Subject: Flat weight bench for home gyms

Hello,

We sell strength equipment for use at home and need a flat, padded weight bench of fixed height. The user lies or sits on it to lift dumbbells or a barbell. We expect to sell 20,000 a year at about 130 euros, which leaves about 45 euros to make and pack each one.

It has to carry a 140 kg user with 120 kg of weights, and take twice that without a permanent bend. People will also sit or kneel on the pad's side edge. With 90 kg there, anywhere along its length, the bench must not tip and the pad must not work loose.

The pad should be at least 950 mm long and 250 to 330 mm wide, so that the shoulders stay free, with its top 400 to 500 mm above the floor. The lifter plants both feet at one end, so nothing there may be wider than 180 mm at floor level.

The whole bench should fit in 1,300 x 800 mm of floor and weigh no more than 20 kg. It will stand in garages and spare rooms, on tiles, boards and mats that are rarely flat. It must not rock, slide or mark the floor, and it must stand up to sweat and damp air and wipe clean.

One person should be able to move it across the room without carrying it, lifting no more than 100 N.

It ships in a single carton whose two smaller sides are at most 500 mm. The customer finishes the assembly at home with one or two simple hand tools that we put in the box.

Please send us a proposal.

Regards,
Purchasing, home fitness

---

**Three feet, and where they tip**

The brief's 260 kg is 2,550 N. With 15% in hand I size for 299 kg, or 2,930 N, at the beam's middle and over each leg, and for 1,000 N at 120 mm from the pad's centre line for someone kneeling at the side.

Uneven floors decide the layout. Four feet rock, three can't. The lifter's feet go at the front, where I have 180 mm, so the single foot goes there and the pair sits at the ends of a wide rear cross tube. A second cross tube at the front would be cut to 180 mm as well, and would bring the rocking back.

The pad is 1,000 x 260 mm, and its middle lies 48 mm behind the beam's. Upright legs 841 mm apart would leave its rear end 78 mm beyond the rear feet. A 140 kg user sitting there makes 1,373 N x 78 mm = 107 N·m, against about 60 N·m from the bench's own weight, and it goes over. So both legs lean outward by 10 degrees. The feet stand 968 mm apart, the rear overhang falls to 19 mm, and the beam between the legs is still only 803 mm long.

The price is at the front corners, where the base is narrow. With a pad of 1,095 x 295 mm, centred on the beam, the bench's 173 N would act about 230 mm inside the tipping line and the pad's corner would lie 70 mm outside it, so 173 x 230 / 70 = 570 N, or 58 kg, would tip it. Rear feet spread to the full 800 mm would hardly change that lever. A front foot of 180 mm would raise the figure to about 67 kg, still short of 90. So the pad is 95 mm shorter than that at its front end, and 35 mm narrower. Its corner lies about 30 mm outside the line, the bench's 160 N acts about 235 mm inside it, and it takes 160 x 235 / 30 = 1,250 N, or 127 kg, to tip the bench.

**Getting the load into thin tube**

The cost target points to stock steel tube, sawn and welded, with one section, 75 x 50 x 2, for both legs and the cross tube. The same tube on edge would also do for the beam in bending, but its sides would land on the middle of the legs' 75 mm faces, where a 2 mm wall has nothing behind it. I take 75 x 75 x 1.5 instead. It is about a tenth lighter, and its side walls meet those of the legs. Treated as simply supported, it sees 2,930 x 803 / 4 = 588 N·m, and with a section modulus of 10,400 mm³ that is 57 MPa. S235 would be enough for the span, but not for the corners of the leg joints. I estimate 150 to 160 MPa there, so about 270 at twice the brief's load, against a yield of 235. So beam and legs are S355, which costs a little more, and the cross tube is cut from the same stock as the legs.

The pad's edge is harder. Three screws along the beam's centre line would be the simplest fixing. But 883 N at 120 mm from the middle pries about the edge of the beam's flat top, 34.5 mm out, and pulls 883 x 85.5 / 34.5 = 2,190 N on a 1.5 mm wall. So I weld three pairs of brackets to the beam's sides. Each is a channel 40 mm wide in 2 mm steel, reaching 102 mm from the middle and as deep as the beam at its root, so it pushes on the upper and lower walls in their own planes. Six M8 screws sit 82 mm from the middle. Even if the near brackets carried nothing, the far row would share 883 x 85.5 / 116.5 = 650 N. The bracket holes are 11 mm, so that all six screws find their nuts in a frame that has moved in welding.

The pad is an 18 mm plywood board with 30 mm of polyurethane foam under vinyl-coated fabric, which wipes clean. The screws pull on tee nuts with 30 mm flanges on the board's foam side. The cover's hem lies in a 1 mm rebate under the board, and a non-woven cloth hides it.

**The joint the customer bolts up**

Welded in one, the bench is 690 mm wide and misses the carton. So the rear cross tube, with feet and wheels, comes off as one unit. A 4 mm flange under the rear leg takes two M10 carriage bolts 110 mm apart. Bolts straight through a hollow tube would dent it as the nuts are tightened, so each passes through a welded sleeve. A square socket in the sleeve holds the bolt's neck, and one 17 mm spanner is enough. The stack of 50 mm tube, 4 mm flange and 10 mm locknut is 64 mm, so an M10 x 70 shows 6 mm.

With the whole load over the rear leg, each rear foot carries 1,465 N. Its lever of 250 mm to the bolt holes gives 366 N·m and just under 60 MPa in the cross tube there. The tube's ends are cut at 45 degrees and closed by 8 mm plates that bend out into level toes, at an inside radius of 16 mm so that they don't crack. At twice the brief's load a toe sees 2,550 N. In 5 mm plates that would make about 330 MPa on a level floor, and 580 on one that bears only on a foot's outer edge, where even S355 yields at 355. At 8 mm that outer edge is 94 mm from the tube's lower edge: 240 N·m on a 95 x 8 mm section, or 237 MPa. S235 would be at its yield, so these two plates are S355.

**Rolling it away**

Two 56 mm wheels sit behind the cross tube, 7 mm off the floor when the bench stands. Lifting the front tips it on the back edges of the rear feet, and at 16 degrees the wheels touch. The lift is about 160 N x 415 / 1,075 = 62 N. For short trips, ball bearings would be money wasted. A polypropylene core with a moulded-on soft tyre turns on a plain steel bush clamped between two lugs.

The handle is a 25 x 1.5 mm tube that passes through both walls of the front leg. It turns down parallel to the leg, with 51 mm between foam grip and leg.

**Making 20,000**

Tubes are mitre-sawn and drilled in jigs. Flange, foot plate, lugs, end plates and brackets come from press dies, which this volume pays for. That asks for round corners and for holes wider than the sheet is thick. Only the 6.6 mm screw holes in the 8 mm end plates are narrower, so they are drilled. The sleeves are cold headed. Feet are compression moulded in rubber, wheel cores injection moulded, and the board is routed. Screws, nuts, washers, tee nuts, plugs and staples are bought.

Frame and rear unit are MIG welded in fixtures and powder coated after the last weld. The closed tubes have 4 mm vents, and the legs drain through 8 mm holes in the plates beneath them.

Then the pad is built: tee nuts, foam, cover, staples, backing cloth. Grip, plugs and front foot go on the frame, rear feet and wheels on the cross tube. The customer bolts the rear unit to the flange, lays on the pad, starts all six screws with a 6 mm key and then tightens them.

**Against the brief**

- 260 kg on the pad: met by calculation in beam, cross tube and toes. On the pad's end, 100 mm beyond the leg, the board sees 2,550 x 100 / 13,900 = 18 MPa; to be tested.
- Twice that without a permanent bend: met by calculation in the beam's span (98 MPa). Met by estimate at the corners of the leg joints: 150 to 160 MPa at 2,930 N, so about 270 at 5,100 N against a yield of 355; still to be tested. Met by calculation in the toes, even on a floor that bears only on a foot's outer edge: 2,550 x 94 / 1,010 = 237 MPa against 355; still to be tested. Not shown for the board at the pad's end, which then sees 37 MPa: a plywood grade that bears this must be specified, and tested, before release.
- 90 kg at the side: met, as the bench tips only at 127 kg on the pad's front corner. A pad of 1,095 x 295 mm would miss it at the very edge, within about 130 mm of its front end. The pad's hold is to be tested.
- Pad 1,000 x 260 mm, top at 450 mm: met.
- Foot end: met, 158 mm. The grip stands 126 mm out from the pad's front, where the longer pad would leave 31, between the lifter's legs; that it clears them when he sits down and gets up is to be tested.
- Floor space: met, 1,155 x 690 mm over grip, wheels and feet.
- Mass: met, about 16 kg (11.5 of steel, 3 of board, 1.5 of the rest).
- Rocking: met. Sliding and marking: rubber under all three feet, to be tested.
- Sweat and damp: coated steel and vinyl, to be tested.
- Lift: met, about 62 N.
- Carton: met. With the rear unit between the legs, the contents measure about 450 x 260 mm across.
- Tools: met, one spanner and one key.
- 45 euros: not costed. Shared tube, press dies, plain wheel bushes and bought fasteners serve it.

Two welds need watching. The bracket welds must run round the lower ends of the webs, or the beam yields there under a side load. The top of the handle's rear weld is hard to reach.

**Open points**

- The tests named above come before release, first those of the leg joints, the toes, the board and the pad's hold, because someone could fall or the bench could stay bent.
- The board's plywood grade is still to be specified.
- The cost is still to be worked out against the 45 euros.

design.py (build123d, millimetres) builds the pieces and their assembly, and ends with product, the parts list, where each made piece names the folder of its shop programs. Its other words: bodies: what moves as one, the first standing still; joins: how the copies of a body hold; joints: a tree, each at 0 in the pose drawn; order: each copy with the way it comes from, and how far; show: about six seconds of the product at work; carries: the load of its use; yearly: how many are made in a year; spec: the ratings, loads, sizes and flows of such a product.

FILE: design.py
"""Flat weight bench: welded frame, bolted stabilizer with two transport wheels, upholstered pad."""
from math import cos, radians, sin, tan

from build123d import *


# Frame; the handle end is the front, toward -x
TUBE_W, TUBE_H, TUBE_R = 75, 50, 3
TUBE_WALL = 2
BEAM_H, BEAM_WALL = 75, 1.5  # as wide as the legs, so that its side walls bear on theirs
FRAME_TOP = 400
LEG_TOP_X = 420.5  # middle of each leg's upper end
LEAN = 10
PLATE_L, PLATE_W, PLATE_T = 150, 100, 5
FLANGE_L, FLANGE_W, FLANGE_T, FLANGE_R = 140, 70, 4, 5
BOLT_PITCH, BOLT_HOLE = 110, 11  # ISO 273 clearance for M10
VENT_D, BEAM_VENT_X = 4, 175  # beam and cross tube are welded shut, and vent through their undersides
DRAIN_D = 8  # in foot plate and flange; it lets the wash before coating out of the legs

# Pad brackets, welded to the beam's sides in pairs and flush with its top, carry a load on the pad's edge
PAD_SCREW_PITCH, PAD_SCREW_Y = 350, 82  # one screw in each bracket
BRACKET_W, BRACKET_T, BRACKET_BEND = 40, 2, 3  # a channel as deep as the beam, so that it bears on its upper and lower wall
BRACKET_REACH, BRACKET_TIP, BRACKET_HEEL = 102, 15, 10  # from the beam's middle; depth at the tip; level length at the root
BRACKET_CORNER, BRACKET_ROOT_R = 5, 1
BRACKET_HOLE = 11  # wide for M8, so that all six screws find their tee nuts in the frame as welded

# Sleeves, welded into the cross tube, take the clamping force of the bolts
SLEEVE_WALL, SLEEVE_PLAY = 2, 0.25
BOLT_SLEEVE_D, COLLAR_D, COLLAR_L, COLLAR_CONE = 16, 20, 10, 4  # the collar sits in the cross tube's lower wall
SOCKET_W, SOCKET_L = 11.5, 8  # the square in the collar holds the neck of a DIN 603 M10 bolt

# Handle
HANDLE_D, HANDLE_BEND = 25, 50
HANDLE_WALL = 1.5
HANDLE_Z = 296
HANDLE_OFF = 67  # from the leg's face to the grip's axis
HANDLE_STUB, HANDLE_HOLE = 100, 25.4  # the level straight passes through the leg and is welded to both walls
GRIP_D, GRIP_L = 32, 132
GRIP_BORE = 23  # stretches over the handle
CAP_SUNK = 3  # the tube ends inside the grip
HANDLE_L = GRIP_L - CAP_SUNK

# Front foot
SOLE_T, RIM_T = 5, 4
RIM_LOW, RIM_HIGH = 11, 16.5  # the rim rises from its sides to its ends
LIP, LIP_LEAD = 4, 2
SEAT_STRETCH = 1.5  # the seat is so much smaller than the foot plate
SOLE_HOLE, SOLE_HOLE_PITCH = 40, 60
TREAD_PITCH, TREAD_W, TREAD_DEPTH, TREAD_COUNT = 5, 2, 1.5, 20

# Stabilizer
CROSS_L, CROSS_Z = 450, 38  # length on its axis, height of its axis
SLOPE, SLOPE_L = 45, 72
TOE_T, TOE_BEND, TOE_CORNER = 8, 16, 5  # bent at twice the thickness, so that S355 doesn't crack
TOE_R, TOE_CENTRE, TOE_TAPER = 50, 29, 4  # places on the toe count from the end of the bend
BOSS_Y, BOSS_D, BOSS_H, BOSS_BLEND = 39, 22, 5, 2.5
BOSS_HOLE = 6.6  # ISO 273 clearance for M6; drilled, as the plate is too thick to punch it
LUG_L, LUG_H, LUG_T, LUG_R = 45, 26, 3, 2
LUG_HOLE = 10.5  # ISO 273 fine clearance for M10
TRACK = 300
FORK_GAP = 24.4  # the bush slips in between the coated lugs
AXLE_BACK, AXLE_Z = 32.5, 35  # behind the cross tube, above the floor

# Rear feet
FOOT_H, FOOT_INSET = 7, 1
FOOT_BOSS, FOOT_BOSS_TAPER, FOOT_SQUEEZE = 24, 25, 1  # the screw squeezes the boss until the insert meets the toe
HEEL_W, HEEL_L = 76, 12  # it lies against the toe's bend and keeps the foot from turning
SOLE_BORDER, SOLE_ISLAND, SOLE_GROOVES = 4, 30, 14  # the tread stops short of the edge and of the insert

# Wheels
WHEEL_D, WHEEL_W, WHEEL_EDGE, RECESS_D = 56, 20, 2, 40
HUB_D, HUB_L, HUB_BORE = 21, 23, 15.4  # runs on the bush
BUSH_D, BUSH_L = 15, 24  # bore 11 for M10
WEB_T, WEB_FILLET, CORE_D, CORE_W = 2.5, 1, 47, 14  # the core's rim lies inside the tyre
DRAFT, BORE_DRAFT = 1, 0.5

# Pad
PAD_L, PAD_W, PAD_CORNER, PAD_EDGE = 1000, 260, 35, 9
PAD_X = 47.5  # its middle, behind the beam's, so that a load on its front corners doesn't tip the bench
SEAM_X = PAD_X + PAD_L / 2 - 76
SEAM_LAP = 10  # the head panel is sewn over the main panel
BOARD_T, FOAM_T, COVER_T, BACKING_T = 18, 30, 1, 0.5
HEM, REBATE, BACKING_HOLE = 26, 28, 12  # the hem lies flush in a rebate, under the backing cloth
TEE_HOLE, PILOT_HOLE = 10.5, 2.5  # for a screw-on tee nut M8 and its wood screws 3.5
HEM_STAPLE_PITCH, HEM_STAPLE_IN, BACKING_STAPLE_PITCH, BACKING_STAPLE_IN = 20, 18, 90, 14
STAPLE_BITE = 0.3  # the crowns sink into the hem

# Bought parts
WASHER_T = 1.6  # ISO 7089 M8
NUT_H, NUT_STEEL = 10, 6.5  # DIN 985 M10: over all, and below its nylon ring
BOLT_L, BOLT_THREAD = 70, 26  # DIN 603 M10; its tip stands out of the nut, to pass the nylon ring by four threads
TEE_H, TEE_T, TEE_PCD, TEE_SCREW_PROUD = 12, 1.8, 21, 0.2  # screw-on tee nut M8 x 12
INSERT_H, INSERT_T, INSERT_D = 10, 1.5, 8  # tee nut M6 x 10, moulded into the rear foot

# Places that follow from the sizes
LEAN_TAN, LEAN_COS, LEAN_SIN = tan(radians(LEAN)), cos(radians(LEAN)), sin(radians(LEAN))
PLATE_TOP = SOLE_T + PLATE_T
CROSS_TOP = CROSS_Z + TUBE_H / 2
FLANGE_TOP = CROSS_TOP + FLANGE_T
FRONT_X = -LEG_TOP_X - (FRAME_TOP - PLATE_TOP) * LEAN_TAN
REAR_X = LEG_TOP_X + (FRAME_TOP - FLANGE_TOP) * LEAN_TAN
FRONT_LEG_L = (FRAME_TOP - PLATE_TOP) / LEAN_COS
REAR_LEG_L = (FRAME_TOP - FLANGE_TOP) / LEAN_COS
BEAM_Z = FRAME_TOP - BEAM_H / 2
BEAM_L = 2 * (LEG_TOP_X + BEAM_H / 2 * LEAN_TAN - TUBE_H / 2 / LEAN_COS)
HANDLE_UP = (HANDLE_Z - PLATE_TOP) / LEAN_COS  # along the front leg's axis
HANDLE_X = FRONT_X + HANDLE_UP * LEAN_SIN - (TUBE_H / 2 + HANDLE_OFF) / LEAN_COS  # where its two straights meet
HANDLE_TANGENT = HANDLE_BEND * tan(radians(90 - LEAN) / 2)
TOE_Y = CROSS_L / 2 + (CROSS_Z - FOOT_H) / tan(radians(SLOPE)) + (TOE_BEND + TOE_T) * tan(radians(SLOPE / 2))
TOE_HALF = (TOE_R - TOE_CENTRE * sin(radians(TOE_TAPER))) / cos(radians(TOE_TAPER))  # half the width at the bend
SLOPE_HALF = TOE_HALF - SLOPE_L * tan(radians(TOE_TAPER))
AXLE_X = REAR_X + TUBE_W / 2 + AXLE_BACK
BOARD_L, BOARD_W, BOARD_CORNER, BOARD_EDGE = PAD_L - 2 * COVER_T, PAD_W - 2 * COVER_T, PAD_CORNER - COVER_T, PAD_EDGE - COVER_T
FILLING_T = BOARD_T - COVER_T + FOAM_T
BOARD_Z = FRAME_TOP + BACKING_T
BOARD_TOP = BOARD_Z + BOARD_T
PAD_TOP = BOARD_TOP + FOAM_T + COVER_T
PAD_SCREW_X = (-PAD_SCREW_PITCH, 0, PAD_SCREW_PITCH)
PAD_SCREWS = [(x, y) for y in (-PAD_SCREW_Y, PAD_SCREW_Y) for x in PAD_SCREW_X]
TEE_SCREWS = [(x + at.position.X, y + at.position.Y) for x, y in PAD_SCREWS for at in PolarLocations(TEE_PCD / 2, 3)]
BOLT_SLEEVE_L = TUBE_H - TUBE_WALL
BOLT_Y = (-BOLT_PITCH / 2, BOLT_PITCH / 2)

ON = (Align.CENTER, Align.CENTER, Align.MIN)
UNDER = (Align.CENTER, Align.CENTER, Align.MAX)


def tube_section(w, h, wall=TUBE_WALL):
    with BuildSketch() as section:
        RectangleRounded(w, h, TUBE_R)
        RectangleRounded(w - 2 * wall, h - 2 * wall, TUBE_R - wall, mode=Mode.SUBTRACT)
    return section.sketch


def leg(length):
    """Upright, with both ends cut so that they lie level when it leans."""
    level = (-LEAN_SIN, 0, LEAN_COS)
    with BuildPart() as tube:
        with BuildSketch(Plane.XY.offset(-TUBE_H)):
            add(tube_section(TUBE_H, TUBE_W))
        extrude(amount=length + 2 * TUBE_H)
        split(bisect_by=Plane((0, 0, 0), z_dir=level), keep=Keep.TOP)
        split(bisect_by=Plane((0, 0, length), z_dir=level), keep=Keep.BOTTOM)
    return tube.part


def make_front_leg():
    with BuildPart() as front_leg:
        add(leg(FRONT_LEG_L))
        with BuildSketch(Plane((0, 0, HANDLE_UP), z_dir=(-LEAN_COS, 0, -LEAN_SIN))):
            Circle(HANDLE_HOLE / 2)
        extrude(amount=TUBE_H, both=True, mode=Mode.SUBTRACT)
    return front_leg.part


def make_rear_leg():
    return leg(REAR_LEG_L)


def make_beam():
    with BuildPart() as beam:
        with BuildSketch(Plane.YZ):
            add(tube_section(TUBE_W, BEAM_H, BEAM_WALL))
        extrude(amount=BEAM_L / 2 + TUBE_H, both=True)
        for side in (-1, 1):
            split(bisect_by=Plane((side * BEAM_L / 2, 0, 0), z_dir=(side * LEAN_COS, 0, LEAN_SIN)), keep=Keep.BOTTOM)
        with Locations((BEAM_VENT_X, 0)):
            Cylinder(VENT_D / 2, BEAM_H, align=UNDER, mode=Mode.SUBTRACT)
    return beam.part


def make_pad_bracket():
    """The origin is in the middle of the beam's top; the channel is open below and points to +y."""
    root = TUBE_W / 2
    with BuildPart() as bracket:
        with BuildSketch(Plane.YZ) as side:
            Polygon((root, 0), (root, -BEAM_H), (root + BRACKET_HEEL, -BEAM_H), (BRACKET_REACH, -BRACKET_TIP), (BRACKET_REACH, 0), align=None)
            fillet(side.vertices().sort_by_distance((root, -BEAM_H))[0], BRACKET_ROOT_R)
            fillet([v for v in side.vertices() if v.X > root + BRACKET_HEEL / 2 and v.Y < -BRACKET_T], BRACKET_CORNER)
        extrude(amount=BRACKET_W / 2, both=True)
        fillet(bracket.edges().filter_by(Axis.Y).group_by(Axis.Z)[-1], BRACKET_BEND + BRACKET_T)
        with BuildSketch(Plane.XZ):
            with Locations((0, -BEAM_H - BRACKET_T)):
                RectangleRounded(BRACKET_W - 2 * BRACKET_T, 2 * BEAM_H, BRACKET_BEND)
        extrude(amount=-BRACKET_REACH, mode=Mode.SUBTRACT)
        with Locations((0, PAD_SCREW_Y)):
            Hole(BRACKET_HOLE / 2)
    return bracket.part


def make_axle_bush():
    with BuildPart() as bush:
        Cylinder(BUSH_D / 2, BUSH_L)
        Hole(BUSH_D / 2 - SLEEVE_WALL)
    return bush.part


def make_bolt_sleeve():
    """The collar's face is z = 0; the other end stands against the cross tube's upper wall."""
    with BuildPart() as sleeve:
        Cylinder(COLLAR_D / 2, COLLAR_L, align=ON)
        with Locations((0, 0, COLLAR_L)):
            Cone(COLLAR_D / 2, BOLT_SLEEVE_D / 2, COLLAR_CONE, align=ON)
        Cylinder(BOLT_SLEEVE_D / 2, BOLT_SLEEVE_L, align=ON)
        Hole(BOLT_HOLE / 2)
        Box(SOCKET_W, SOCKET_W, SOCKET_L, align=ON, mode=Mode.SUBTRACT)
    return sleeve.part


def make_foot_plate():
    with BuildPart() as plate:
        with BuildSketch():
            SlotOverall(PLATE_L, PLATE_W, rotation=90)
            Circle(DRAIN_D / 2, mode=Mode.SUBTRACT)
        extrude(amount=PLATE_T)
    return plate.part


def make_flange():
    with BuildPart() as flange:
        with BuildSketch():
            RectangleRounded(FLANGE_W, FLANGE_L, FLANGE_R)
            with Locations(*[(0, y) for y in BOLT_Y]):
                Circle(BOLT_HOLE / 2, mode=Mode.SUBTRACT)
            Circle(DRAIN_D / 2, mode=Mode.SUBTRACT)
        extrude(amount=FLANGE_T)
    return flange.part


def make_handle():
    """The origin is where the axes of its two straights meet."""
    down = Vector(-LEAN_SIN, 0, -LEAN_COS)
    with BuildPart() as handle:
        with BuildLine() as path:
            stub = Line((HANDLE_TANGENT + HANDLE_STUB, 0, 0), (HANDLE_TANGENT, 0, 0))
            bend = TangentArc(stub @ 1, down * HANDLE_TANGENT, tangent=stub % 1)
            Line(bend @ 1, down * (HANDLE_TANGENT + HANDLE_L))
        with BuildSketch(Plane(stub @ 0, z_dir=stub % 0)):
            Circle(HANDLE_D / 2)
            Circle(HANDLE_D / 2 - HANDLE_WALL, mode=Mode.SUBTRACT)
        sweep(path=path.line)
    return handle.part


def make_grip():
    with BuildPart() as grip:
        Cylinder(GRIP_D / 2, GRIP_L, align=ON)
        Hole(GRIP_BORE / 2)
    return grip.part


def make_front_foot():
    half = PLATE_L / 2 + RIM_T
    with BuildPart() as foot:
        with BuildSketch():
            SlotOverall(2 * half, PLATE_W + 2 * RIM_T, rotation=90)
        extrude(amount=RIM_HIGH)
        with BuildSketch(Plane.XY.offset(SOLE_T)):  # seat of the foot plate
            SlotOverall(PLATE_L - SEAT_STRETCH, PLATE_W - SEAT_STRETCH, rotation=90)
        extrude(amount=PLATE_T, mode=Mode.SUBTRACT)
        with BuildPart(mode=Mode.SUBTRACT):  # the mouth leaves a lip with a lead-in at each end
            with BuildSketch(Plane.XY.offset(PLATE_TOP)):
                SlotOverall(PLATE_L - SEAT_STRETCH, PLATE_W - SEAT_STRETCH, rotation=90)
            extrude(amount=RIM_HIGH)
            with BuildSketch(Plane.YZ):
                lip = PLATE_L / 2 - LIP
                Polygon((0, PLATE_TOP), (lip, PLATE_TOP), (lip, PLATE_TOP + LIP_LEAD), (lip + LIP_LEAD, RIM_HIGH), (0, RIM_HIGH), align=None)
                mirror(about=Plane.YZ)
            extrude(amount=PLATE_W, both=True, mode=Mode.INTERSECT)
        with BuildSketch(Plane.YZ):  # sweep of the rim
            with BuildLine():
                rim = ThreePointArc((-half - 1, RIM_HIGH), (0, RIM_LOW), (half + 1, RIM_HIGH))
                Line(rim @ 1, rim @ 0)
            make_face()
        extrude(amount=PLATE_W, both=True, mode=Mode.SUBTRACT)
        with GridLocations(TREAD_PITCH, 0, TREAD_COUNT, 1):
            Box(TREAD_W, 2 * PLATE_L, TREAD_DEPTH, align=ON, mode=Mode.SUBTRACT)
        with GridLocations(0, SOLE_HOLE_PITCH, 1, 2):
            Cylinder(SOLE_HOLE / 2, SOLE_T, align=ON, mode=Mode.SUBTRACT)
    return foot.part


def make_cross_tube():
    with BuildPart() as tube:
        with BuildSketch(Plane.XZ):
            add(tube_section(TUBE_W, TUBE_H))
        extrude(amount=CROSS_L / 2 + TUBE_H, both=True)
        for side in (-1, 1):
            split(bisect_by=Plane((0, side * CROSS_L / 2, 0), z_dir=(0, side * sin(radians(SLOPE)), cos(radians(SLOPE)))), keep=Keep.BOTTOM)
        with Locations(*[(0, y) for y in BOLT_Y]):
            Hole(BOLT_HOLE / 2)
            Cylinder((COLLAR_D + SLEEVE_PLAY) / 2, TUBE_H, align=UNDER, mode=Mode.SUBTRACT)
        Cylinder(VENT_D / 2, TUBE_H, align=UNDER, mode=Mode.SUBTRACT)
    return tube.part


def toe_outline(inset=0):
    r, taper = TOE_R - inset, radians(TOE_TAPER)
    x, y = r * cos(taper), TOE_CENTRE - r * sin(taper)
    half = x - (y - inset) * tan(taper)
    with BuildSketch() as outline:
        with BuildLine():
            Polyline((-x, y), (-half, inset), (half, inset), (x, y))
            ThreePointArc((x, y), (0, TOE_CENTRE + r), (-x, y))
        make_face()
    return outline.sketch


def boss():
    """The raised face of the toe's emboss, standing on z = 0."""
    with BuildPart() as cone:
        Cone(BOSS_D / 2 + BOSS_H, BOSS_D / 2, BOSS_H, align=ON)
        fillet(cone.faces().sort_by(Axis.Z)[-1].edges(), BOSS_BLEND)
    return cone.part


def make_end_plate():
    """The toe lies on z = 0 and points to +y; the bend begins at y = 0."""
    outer = TOE_T + TOE_BEND
    with BuildPart() as plate:
        extrude(toe_outline(), amount=TOE_T, dir=(0, 0, 1))
        revolve(plate.faces().sort_by(Axis.Y)[0], Axis((0, 0, outer), (-1, 0, 0)), SLOPE)
        with BuildSketch(Plane(Pos(0, 0, outer) * Rot(-SLOPE, 0, 0)).offset(-outer)) as slope:
            Polygon((-TOE_HALF, 0), (-SLOPE_HALF, -SLOPE_L), (SLOPE_HALF, -SLOPE_L), (TOE_HALF, 0), align=None)
            fillet(slope.vertices().group_by(Axis.Y)[0], TOE_CORNER)
        extrude(amount=TOE_T)
        with Locations((0, BOSS_Y, TOE_T)):
            add(boss())
        with Locations((0, BOSS_Y, 0)):
            add(boss(), mode=Mode.SUBTRACT)
            Hole(BOSS_HOLE / 2)
    return plate.part


def make_lug():
    """The origin is on the axle; the welded edge is toward -x."""
    with BuildPart() as lug:
        with BuildSketch() as outline:
            with Locations((-AXLE_BACK, 0)):
                Rectangle(LUG_L, LUG_H, align=(Align.MIN, Align.CENTER))
            fillet(outline.vertices(), LUG_R)
            Circle(LUG_HOLE / 2, mode=Mode.SUBTRACT)
        extrude(amount=LUG_T / 2, both=True)
    return lug.part


def make_rear_foot():
    """The origin is on the screw's axis, in the face that lies under the toe."""
    outer = TOE_T + TOE_BEND
    with BuildPart() as foot:
        with BuildSketch():
            with Locations((0, -BOSS_Y)):
                add(toe_outline(FOOT_INSET))
        extrude(amount=FOOT_H, dir=(0, 0, -1))
        with BuildSketch(Plane.YZ):  # heel
            with Locations((-BOSS_Y - HEEL_L, -FOOT_H)):
                Rectangle(HEEL_L + FOOT_INSET, FOOT_H + outer, align=Align.MIN)
            with Locations((-BOSS_Y, outer)):
                Circle(outer, mode=Mode.SUBTRACT)
        extrude(amount=HEEL_W / 2, both=True)
        with BuildSketch():  # boss that reaches up into the toe's emboss
            Circle(FOOT_BOSS / 2)
        extrude(amount=BOSS_H + FOOT_SQUEEZE, taper=FOOT_BOSS_TAPER)
        with BuildSketch(Plane.XY.offset(-FOOT_H)):  # tread
            with GridLocations(0, TREAD_PITCH, 1, SOLE_GROOVES):
                Rectangle(2 * TOE_R, TREAD_W)
            with Locations((0, -BOSS_Y)):
                add(toe_outline(FOOT_INSET + SOLE_BORDER), mode=Mode.INTERSECT)
            Circle(SOLE_ISLAND / 2, mode=Mode.SUBTRACT)
        extrude(amount=TREAD_DEPTH, dir=(0, 0, 1), mode=Mode.SUBTRACT)
        Hole(INSERT_D / 2)
        add(INSERT_SEAT * make_insert(), mode=Mode.SUBTRACT)
    return foot.part


def make_wheel_core():
    hub, rim = [w / 2 * tan(radians(DRAFT)) for w in (HUB_L, CORE_W)]
    bore = HUB_L / 2 * tan(radians(BORE_DRAFT))
    with BuildPart() as core:
        with BuildSketch(Plane.XZ) as section:
            Polygon((HUB_BORE / 2, 0), (CORE_D / 2, 0), (CORE_D / 2 - rim, CORE_W / 2), (RECESS_D / 2, CORE_W / 2), (RECESS_D / 2 - rim, WEB_T / 2),
                    (HUB_D / 2, WEB_T / 2), (HUB_D / 2 - hub, HUB_L / 2), (HUB_BORE / 2 + bore, HUB_L / 2), align=None)
            fillet(section.vertices().group_by(Axis.Y)[1], WEB_FILLET)
            mirror(about=Plane.XZ)
        revolve(axis=Axis.Z)
    return core.part


def make_tyre():
    side, tread = [w / 2 * tan(radians(DRAFT)) for w in (WHEEL_W - CORE_W, WHEEL_W)]
    with BuildPart() as tyre:
        with BuildSketch(Plane.XZ) as section:
            Polygon((RECESS_D / 2, 0), (WHEEL_D / 2, 0), (WHEEL_D / 2 - tread, WHEEL_W / 2), (RECESS_D / 2 + side, WHEEL_W / 2), (RECESS_D / 2, CORE_W / 2), align=None)
            fillet(section.vertices().group_by(Axis.Y)[-1].sort_by(Axis.X)[-1], WHEEL_EDGE)
            mirror(about=Plane.XZ)
        revolve(axis=Axis.Z)
        add(make_wheel_core(), mode=Mode.SUBTRACT)
    return tyre.part


def slab(inset, height):
    """The pad's outline, set in by inset."""
    with BuildPart() as block:
        with BuildSketch():
            with Locations((PAD_X, 0)):
                RectangleRounded(PAD_L - 2 * inset, PAD_W - 2 * inset, PAD_CORNER - inset)
        extrude(amount=height)
    return block.part


def make_board():
    with BuildPart() as board:
        with Locations((0, 0, COVER_T)):
            add(slab(COVER_T, BOARD_T - COVER_T))
        fillet(board.faces().sort_by(Axis.Z)[0].edges(), BOARD_EDGE)
        add(slab(REBATE, COVER_T))
        with Locations(*PAD_SCREWS):
            Hole(TEE_HOLE / 2)
        with Locations(*TEE_SCREWS):
            Hole(PILOT_HOLE / 2)
    return board.part


def make_foam():
    with BuildPart() as foam:
        add(slab(COVER_T, FOAM_T))
        fillet(foam.faces().sort_by(Axis.Z)[-1].edges(), BOARD_EDGE)
    return foam.part


def make_backing():
    with BuildPart() as backing:
        add(slab(PAD_EDGE, BACKING_T))
        with Locations(*PAD_SCREWS):
            Hole(BACKING_HOLE / 2)
    return backing.part


def filling(grow=0):
    """What the cover is stretched over; z = 0 is the floor of the board's rebate."""
    with BuildPart() as inside:
        with Locations((0, 0, -grow)):
            add(slab(COVER_T - grow, FILLING_T + 2 * grow))
        fillet(inside.faces().filter_by(Axis.Z).edges(), BOARD_EDGE + grow)
    return inside.part

def lapped_filling(grow=0):
    """The same, with the main panel's end lying on it at the seam."""
    # Under the board the two hems lie one on the other; they are drawn in one plane
    with BuildPart() as inside:
        for laps, lift in ((-1, COVER_T), (1, COVER_T), (2, 0)):
            with BuildSketch(Plane.YZ.offset(SEAM_X + laps * SEAM_LAP)):
                with Locations((0, (FILLING_T + lift) / 2)):
                    RectangleRounded(BOARD_W + 2 * (grow + lift), FILLING_T + 2 * grow + lift, BOARD_EDGE + grow + lift)
        loft(ruled=True)
        add(split(filling(grow), Plane.YZ.offset(SEAM_X + 2 * SEAM_LAP), mode=Mode.PRIVATE))
    return inside.part


def cover(shape, end, keep):
    """A panel that lies on shape, has a hem under the board, and ends at x = end."""
    with BuildPart() as panel:
        add(shape(COVER_T))
        add(shape(), mode=Mode.SUBTRACT)
        with Locations((0, 0, -HEM)):
            add(slab(HEM, HEM), mode=Mode.SUBTRACT)
        split(bisect_by=Plane.YZ.offset(end), keep=keep)
    return panel.part


def make_main_cover():
    return cover(filling, SEAM_X + SEAM_LAP, Keep.BOTTOM)


def make_head_cover():
    return cover(lapped_filling, SEAM_X, Keep.TOP)

# Bought parts, to their standards' sizes
def make_socket_screw(d, length, head, key):
    """ISO 4762"""
    with BuildPart() as screw:
        Cylinder(head / 2, d, align=ON)
        chamfer(screw.edges().sort_by(Axis.Z)[-1], d / 10)
        Cylinder(d / 2, length, align=UNDER)
        chamfer(screw.edges().sort_by(Axis.Z)[0], 0.6)
        with BuildSketch(Plane.XY.offset(d)):
            RegularPolygon(key / 2, 6, major_radius=False)
        extrude(amount=-0.55 * d, mode=Mode.SUBTRACT)
    return screw.part


def make_foot_screw(d=6, length=16, head=12, k=4.6):
    """ISO 7045"""
    with BuildPart() as screw:
        Cylinder(head / 2, k, align=ON)
        fillet(screw.edges().sort_by(Axis.Z)[-1], 2.5)
        Cylinder(d / 2, length, align=UNDER)
        chamfer(screw.edges().sort_by(Axis.Z)[0], 0.6)
        with Locations((0, 0, k)), PolarLocations(0, 2, angular_range=180):
            Box(6.5, 1.2, 2.8, align=UNDER, mode=Mode.SUBTRACT)
    return screw.part


def make_locknut(d=10, flats=17, hexagon=NUT_STEEL, height=NUT_H):
    """DIN 985"""
    with BuildPart() as nut:
        with BuildSketch():
            RegularPolygon(flats / 2, 6, major_radius=False)
        extrude(amount=hexagon)
        with BuildSketch(Plane.XZ):
            Polygon((0, 0), (flats / 2, 0), (flats / 2 + 1.5, 1), (flats / 2 + 1.5, hexagon - 1), (flats / 2, hexagon), (0, hexagon), align=None)
        revolve(axis=Axis.Z, mode=Mode.INTERSECT)
        Cylinder(flats / 2 - 0.5, height, align=ON)
        fillet(nut.edges().sort_by(Axis.Z)[-1], 1.1)
        Hole(d / 2)
    return nut.part


def make_washer(bore=8.4, outside=16):
    """ISO 7089"""
    with BuildPart() as washer:
        Cylinder(outside / 2, WASHER_T, align=ON)
        Hole(bore / 2)
    return washer.part


def flanged_nut(d, height, flange, t, barrel, hole, sink, pcd):
    """Screw-on tee nut: the flange stands on z = 0, the barrel points to -z."""
    with BuildPart() as nut:
        Cylinder(flange / 2, t, align=ON)
        with Locations((0, 0, t)):
            Cylinder(barrel / 2, height, align=UNDER)
            with PolarLocations(pcd / 2, 3):
                CounterSinkHole(hole / 2, sink / 2, depth=t, counter_sink_angle=90)
        Hole(d / 2)
    return nut.part


def make_insert():
    return flanged_nut(6, INSERT_H, flange=25, t=INSERT_T, barrel=INSERT_D, hole=3.5, sink=5.4, pcd=17.5)


def make_tee_nut():
    return flanged_nut(8, TEE_H, flange=30, t=TEE_T, barrel=10, hole=4, sink=6.6, pcd=TEE_PCD)


def make_carriage_bolt(d=10, length=BOLT_L, thread=BOLT_THREAD, head=24, k=5, neck=6, shank=9):
    """DIN 603"""
    dome = (head**2 / 4 + k**2) / (2 * k)
    with BuildPart() as bolt:
        with Locations((0, 0, k - dome)):
            Sphere(dome)
        split(bisect_by=Plane.XY, keep=Keep.TOP)
        Box(d, d, neck, align=UNDER)
        Cylinder(shank / 2, length - thread, align=UNDER)
        with Locations((0, 0, thread - length)):
            Cylinder(d / 2, thread, align=UNDER)
        chamfer(bolt.edges().sort_by(Axis.Z)[0], 0.9)
    return bolt.part


def make_wood_screw(d=3.5, length=16, point=4.2):
    with BuildPart() as screw:
        with BuildSketch(Plane.XZ):
            Polygon((0, 0), (0, -length), (0.15, -length), (d / 2, point - length), (d / 2, -d / 2), (d, 0), align=None)
        revolve(axis=Axis.Z)
        with PolarLocations(0, 2, angular_range=180):
            Box(d, 0.7, 1.5, align=UNDER, mode=Mode.SUBTRACT)
    return screw.part


def make_cap(head=4, deep=13, skin=1.6, rib=1.2):
    bore = HANDLE_D / 2 - HANDLE_WALL
    with BuildPart() as cap:
        Cylinder(HANDLE_D / 2, head, align=ON)
        fillet(cap.edges().sort_by(Axis.Z)[-1], skin)
        Cylinder(bore - rib, deep, align=UNDER)
        with Locations(*[(0, 0, -2.8 * k) for k in range(1, 5)]):
            Cylinder(bore, 0.9, align=ON)
        Cylinder(bore - rib - skin, deep, align=UNDER, mode=Mode.SUBTRACT)
    return cap.part


def make_staple(crown=12.8, length=10, t=0.65, w=0.95):
    with BuildPart() as staple:
        with Locations((0, 0, t)):
            Box(crown, w, length, align=UNDER)
        Box(crown - 2 * t, w, length, align=UNDER, mode=Mode.SUBTRACT)
    return staple.part


def staple_row(pitch, inset):
    """Places along the four straight edges of the pad."""
    along, across = [int((size / 2 - PAD_CORNER) // pitch) for size in (PAD_L, PAD_W)]
    return [*[Pos(k * pitch, s * (PAD_W / 2 - inset)) for s in (-1, 1) for k in range(-along, along + 1)],
            *[Pos(s * (PAD_L / 2 - inset), k * pitch) * Rot(0, 0, 90) for s in (-1, 1) for k in range(-across, across + 1)]]


FLIP = Rot(180, 0, 0)
SIDES = (Pos(REAR_X, 0, 0) * Rot(0, 0, 180), Pos(REAR_X, 0, 0))  # near and far half of the stabilizer, +y outward
TOES = [side * Pos(0, TOE_Y, FOOT_H) for side in SIDES]
FEET = [toe * Pos(0, BOSS_Y, 0) for toe in TOES]
INSERT_SEAT = Pos(0, 0, BOSS_H - INSERT_H + INSERT_T) * FLIP  # in the rear foot: flange down, the barrel's end against the toe
AXLES = [Pos(AXLE_X, s * TRACK / 2, AXLE_Z) * Rot(-s * 90, 0, 0) for s in (-1, 1)]  # +z outward
GRIP_TOP = Pos(HANDLE_X, 0, HANDLE_Z) * Rot(0, 180 + LEAN, 0) * Pos(0, 0, HANDLE_TANGENT)  # +z down the handle
CORNER_STAPLES = [Pos(i * (PAD_L / 2 - PAD_CORNER), j * (PAD_W / 2 - PAD_CORNER)) * Rot(0, 0, j * (90 - 45 * i)) * Pos(PAD_CORNER - HEM_STAPLE_IN, 0) * Rot(0, 0, 90)
                  for i in (-1, 1) for j in (-1, 1)]
HEM_STAPLES = [Pos(PAD_X, 0, BOARD_Z + STAPLE_BITE) * at for at in staple_row(HEM_STAPLE_PITCH, HEM_STAPLE_IN) + CORNER_STAPLES]
STAPLES = HEM_STAPLES + [Pos(PAD_X, 0, FRAME_TOP) * at for at in staple_row(BACKING_STAPLE_PITCH, BACKING_STAPLE_IN)]

if __name__ == "__main__":
    end_plate, lug, rear_foot, core, tyre = make_end_plate(), make_lug(), make_rear_foot(), make_wheel_core(), make_tyre()
    pad_screw, axle, foot_screw = make_socket_screw(8, 25, 13, 6), make_socket_screw(10, 45, 16, 8), make_foot_screw()
    bolt, locknut, washer, insert = make_carriage_bolt(), make_locknut(), make_washer(), make_insert()
    tee_nut, wood_screw, staple, cap = make_tee_nut(), make_wood_screw(), make_staple(), make_cap()
    bracket, bolt_sleeve, bush = make_pad_bracket(), make_bolt_sleeve(), make_axle_bush()
    assembly = Compound(children=[
        Pos(0, 0, BEAM_Z) * make_beam(),  # Beam-1
        *[Pos(x, 0, FRAME_TOP) * Rot(0, 0, turn) * bracket for turn in (180, 0) for x in PAD_SCREW_X],  # Pad bracket
        Pos(FRONT_X, 0, PLATE_TOP) * Rot(0, LEAN, 0) * make_front_leg(),  # Front leg-1
        Pos(REAR_X, 0, FLANGE_TOP) * Rot(0, 0, 180) * Rot(0, LEAN, 0) * make_rear_leg(),  # Rear leg-1
        Pos(FRONT_X, 0, SOLE_T) * make_foot_plate(),  # Foot plate-1
        Pos(REAR_X, 0, CROSS_TOP) * make_flange(),  # Flange-1
        Pos(HANDLE_X, 0, HANDLE_Z) * make_handle(),  # Handle-1
        GRIP_TOP * make_grip(),  # Grip-1
        GRIP_TOP * Pos(0, 0, HANDLE_L) * cap,  # Handle cap-1
        Pos(HANDLE_X + HANDLE_TANGENT + HANDLE_STUB, 0, HANDLE_Z) * Rot(0, 90, 0) * cap,  # Handle cap-2
        Pos(FRONT_X, 0, 0) * make_front_foot(),  # Front foot-1
        Pos(REAR_X, 0, CROSS_Z) * make_cross_tube(),  # Cross tube-1
        *[Pos(REAR_X, y, CROSS_TOP - TUBE_H) * bolt_sleeve for y in BOLT_Y],  # Bolt sleeve
        *[toe * end_plate for toe in TOES],  # End plate
        *[at * Pos(0, 0, s * (FORK_GAP + LUG_T) / 2) * lug for at in AXLES for s in (-1, 1)],  # Lug
        *[at * rear_foot for at in FEET],  # Rear foot
        *[at * INSERT_SEAT * insert for at in FEET],  # Insert
        *[at * Pos(0, 0, BOSS_H + TOE_T) * foot_screw for at in FEET],  # Foot screw
        *[at * core for at in AXLES],  # Wheel core
        *[at * tyre for at in AXLES],  # Tyre
        *[at * bush for at in AXLES],  # Axle bush
        *[at * Pos(0, 0, FORK_GAP / 2 + LUG_T) * axle for at in AXLES],  # Axle screw
        *[at * FLIP * Pos(0, 0, FORK_GAP / 2 + LUG_T) * locknut for at in AXLES],  # Locknut
        *[Pos(REAR_X, y, CROSS_TOP - TUBE_H) * FLIP * bolt for y in BOLT_Y],  # Carriage bolt
        *[Pos(REAR_X, y, FLANGE_TOP) * locknut for y in BOLT_Y],  # Locknut
        Pos(0, 0, FRAME_TOP) * make_backing(),  # Backing cloth-1
        Pos(0, 0, BOARD_Z) * make_board(),  # Board-1
        Pos(0, 0, BOARD_TOP) * make_foam(),  # Foam-1
        Pos(0, 0, BOARD_Z + COVER_T) * make_main_cover(),  # Main cover-1
        Pos(0, 0, BOARD_Z + COVER_T) * make_head_cover(),  # Head cover-1
        *[at * FLIP * staple for at in STAPLES],  # Staple
        *[Pos(x, y, BOARD_TOP) * tee_nut for x, y in PAD_SCREWS],  # Tee nut
        *[Pos(x, y, BOARD_TOP + TEE_T + TEE_SCREW_PROUD) * wood_screw for x, y in TEE_SCREWS],  # Wood screw
        *[Pos(x, y, FRAME_TOP - BRACKET_T) * FLIP * washer for x, y in PAD_SCREWS],  # Washer
        *[Pos(x, y, FRAME_TOP - BRACKET_T - WASHER_T) * FLIP * pad_screw for x, y in PAD_SCREWS],  # Pad screw
    ])


def copies(name, count):
    return [f"{name}-{k + 1}" for k in range(count)]


def made(material, finish, *names):
    return {name: {"folder": name.lower().replace(" ", "_"), "material": material, "finish": finish} for name in names}


def put(names, way, travel):
    return {"put": names, "from": way, "travel": travel}


STEEL, STRONG_STEEL, HEADING_STEEL = "mild steel S235", "structural steel S355", "cold-heading steel C10C"
POWDER, VINYL = "#8c9096 paint", "#2e3033 plastic"  # colours
UP, DOWN, NEAR, FAR, FRONT, REAR = [0, 0, 1], [0, 0, -1], [0, -1, 0], [0, 1, 0], [-1, 0, 0], [1, 0, 0]
DOWN_HANDLE = [-LEAN_SIN, 0, -LEAN_COS]
RATED_LOAD, HAND_PULL = 2930, 400
SIDE_LOAD, SIDE_Y = 1000, 120  # a user who sits or kneels at the pad's side

product = {
    "name": "Flat weight bench",
    "yearly": 20000,
    "pieces": {
        **made(STEEL, POWDER, "Foot plate", "Flange", "Handle", "Lug", "Pad bracket"),
        **made(HEADING_STEEL, POWDER, "Bolt sleeve"),
        **made(STRONG_STEEL, POWDER, "Beam", "Front leg", "Rear leg", "Cross tube", "End plate"),
        **made(STEEL, "zinc steel", "Axle bush"),
        **made("foam", "black rubber", "Grip"),  # foam rubber
        **made("rubber", "black rubber", "Front foot", "Rear foot"),
        **made("PP", "black plastic", "Wheel core"),
        **made("TPE", "black rubber", "Tyre"),
        **made("plywood", "plywood", "Board"),
        **made("foam", "#e6dfc4 plastic", "Foam"),
        **made("fabric", "black fabric", "Backing cloth"),
        **made("fabric", VINYL, "Main cover", "Head cover"),  # vinyl-coated; cut flat, sewn, then stretched over the pad itself
        "Pad screw": {"bought": "ISO4762 M8x25"},  # with a thread-locking patch; drawn up by hand, as far as the plywood bears
        "Washer": {"bought": "ISO7089 M8"},
        "Axle screw": {"bought": "ISO4762 M10x45"},
        "Locknut": {"bought": "nylon-insert lock nut M10, DIN 985, class 8, zinc plated", "material": "zinc steel", "finish": "zinc steel", "grams": 11,
                    "threads": [{"male": False, "d": 10, "pitch": 1.5, "from": [0, 0, 0], "to": [0, 0, NUT_STEEL]}]},
        "Foot screw": {"bought": "ISO7045 M6x16"},  # with a thread-locking patch
        "Insert": {"bought": "screw-on tee nut M6 x 10, flange 25, steel", "material": "mild steel", "finish": "zinc steel", "grams": 6.7,
                   "threads": [{"male": False, "d": 6, "pitch": 1, "from": [0, 0, INSERT_T - INSERT_H], "to": [0, 0, INSERT_T]}]},
        "Carriage bolt": {"bought": f"carriage bolt M10 x {BOLT_L}, DIN 603, class 4.6, zinc plated", "material": "zinc steel", "finish": "zinc steel", "grams": 46,
                          "threads": [{"male": True, "d": 10, "pitch": 1.5, "from": [0, 0, -BOLT_L], "to": [0, 0, BOLT_THREAD - BOLT_L]}]},
        "Tee nut": {"bought": "screw-on tee nut M8 x 12, flange 30, steel", "material": "mild steel", "finish": "zinc steel", "grams": 11.4,
                    "threads": [{"male": False, "d": 8, "pitch": 1.25, "from": [0, 0, TEE_T - TEE_H], "to": [0, 0, TEE_T]}]},
        "Wood screw": {"bought": "WOOD 3.5x16"},
        "Handle cap": {"bought": "tube end plug or cap, plug for tube dia. 25 x 1-2.5", "material": "polyethylene", "finish": "black plastic", "grams": 2.9},
        "Staple": {"bought": "staple 80/10, crown 12.8 x leg 10, upholstery", "material": "zinc steel", "finish": "zinc steel", "grams": 0.15},
    },
    "bodies": {"frame": ["Beam-1"], "near wheel": ["Wheel core-1", "Tyre-1"], "far wheel": ["Wheel core-2", "Tyre-2"]},
    "joins": [
        # MIG welds; the beads are not drawn, and those under the board and the bolt heads are dressed flush
        *[[name, "Beam-1", "weld"] for name in ["Front leg-1", "Rear leg-1", *copies("Pad bracket", 6)]],  # each bracket along its top, down both webs and round their lower ends
        ["Foot plate-1", "Front leg-1", "weld"], ["Handle-1", "Front leg-1", "weld"], ["Flange-1", "Rear leg-1", "weld"],
        *[[name, "Cross tube-1", "weld"] for name in copies("Bolt sleeve", 2) + copies("End plate", 2) + copies("Lug", 4)],
        ["Grip-1", "Handle-1", "press"],  # holds by its own stretch
        *[[name, "Handle-1", "press"] for name in copies("Handle cap", 2)],  # oversize ribs, for bores of 20 to 23, drawn as bent into the tube
        ["Front foot-1", "Foot plate-1", "snap"],  # the rubber is stretched over the plate and keeps it under two lips
        *[[f"Insert-{k}", f"Rear foot-{k}", "overmould"] for k in (1, 2)],  # the rubber runs through the flange's three holes
        *[[f"Tyre-{k}", f"Wheel core-{k}", "overmould"] for k in (1, 2)],
        ["Foam-1", "Board-1", "glue"], ["Head cover-1", "Main cover-1", "sew"],
    ],
    "joints": [{"name": name, "type": "hinge", "on": "frame", "moves": name, "at": [AXLE_X, s * TRACK / 2, AXLE_Z], "axis": FAR}
               for name, s in (("near wheel", -1), ("far wheel", 1))],
    "order": [
        # Frame and stabilizer are powder coated after their last weld, before anything else goes on
        {"put": ["Beam-1"]}, put(copies("Pad bracket", 6)[:3], NEAR, 30), put(copies("Pad bracket", 6)[3:], FAR, 30),
        put(["Front leg-1"], FRONT, 60), put(["Rear leg-1"], REAR, 60), put(["Foot plate-1", "Flange-1"], DOWN, 30), put(["Handle-1"], FRONT, 90),
        *[{"group": f"wheel {k}", "steps": [{"put": [f"Wheel core-{k}"]},
                                            put([f"Tyre-{k}"], NEAR, 30),  # moulded in place
                                            put([f"Axle bush-{k}"], NEAR, 30)]} for k in (1, 2)],
        *[{"group": f"foot {k}", "steps": [{"put": [f"Insert-{k}"]},
                                           put([f"Rear foot-{k}"], DOWN, 20)]} for k in (1, 2)],  # moulded in place
        {"group": "stabilizer", "steps": [
            {"put": ["Cross tube-1"]}, put(copies("Bolt sleeve", 2), DOWN, 60),
            put(["End plate-1"], NEAR, 60), put(["End plate-2"], FAR, 60), put(copies("Lug", 4), REAR, 30),
            put(["@foot 1"], DOWN, 30), put(["@foot 2"], DOWN, 30), put(copies("Foot screw", 2), UP, 30),
            put(["@wheel 1"], REAR, 60), put(["@wheel 2"], REAR, 60),
            put(["Axle screw-1"], NEAR, 50), put(["Axle screw-2"], FAR, 50), put(["Locknut-1"], FAR, 20), put(["Locknut-2"], NEAR, 20)]},
        {"group": "cover", "steps": [{"put": ["Main cover-1"]}, put(["Head cover-1"], REAR, 30)]},
        {"group": "pad", "steps": [
            {"put": ["Board-1"]}, put(copies("Tee nut", 6), UP, 20), put(copies("Wood screw", len(TEE_SCREWS)), UP, 20), put(["Foam-1"], UP, 40),
            put(["@cover"], UP, 80),  # it goes on with its hem open, which is then folded under
            put(copies("Staple", len(HEM_STAPLES)), DOWN, 20),
            put(["Backing cloth-1"], DOWN, 20), put(copies("Staple", len(STAPLES))[len(HEM_STAPLES):], DOWN, 20)]},
        put(["Grip-1"], DOWN_HANDLE, GRIP_L + 5), put(["Handle cap-1"], DOWN_HANDLE, 20), put(["Handle cap-2"], REAR, 20), put(["Front foot-1"], DOWN, 30),
        put(["@stabilizer"], DOWN, 60), put(copies("Carriage bolt", 2), DOWN, 80), put(["Locknut-3", "Locknut-4"], UP, 20),
        put(["@pad"], UP, 60), put(copies("Washer", 6), DOWN, 40), put(copies("Pad screw", 6), DOWN, 60),
    ],
    "show": [{"move": {"near wheel": 720, "far wheel": 720}, "seconds": 3}, {"move": {"near wheel": 0, "far wheel": 0}, "seconds": 3}],
    "carries": [{"on": ["Main cover-1"], "newtons": RATED_LOAD}],
    "spec": {"size": [1150, 690, 450], "grams": 16300,
             "loads": [*[{"on": "Main cover-1", "newtons": RATED_LOAD, "way": DOWN, "at": [x, 0, PAD_TOP]} for x in (-LEG_TOP_X, 0, LEG_TOP_X)],
                       {"on": "Main cover-1", "newtons": SIDE_LOAD, "way": DOWN, "at": [0, SIDE_Y, PAD_TOP]},
                       {"on": "Handle-1", "newtons": HAND_PULL, "way": FRONT, "at": list((GRIP_TOP * Pos(0, 0, GRIP_L / 2)).position)}]},
}
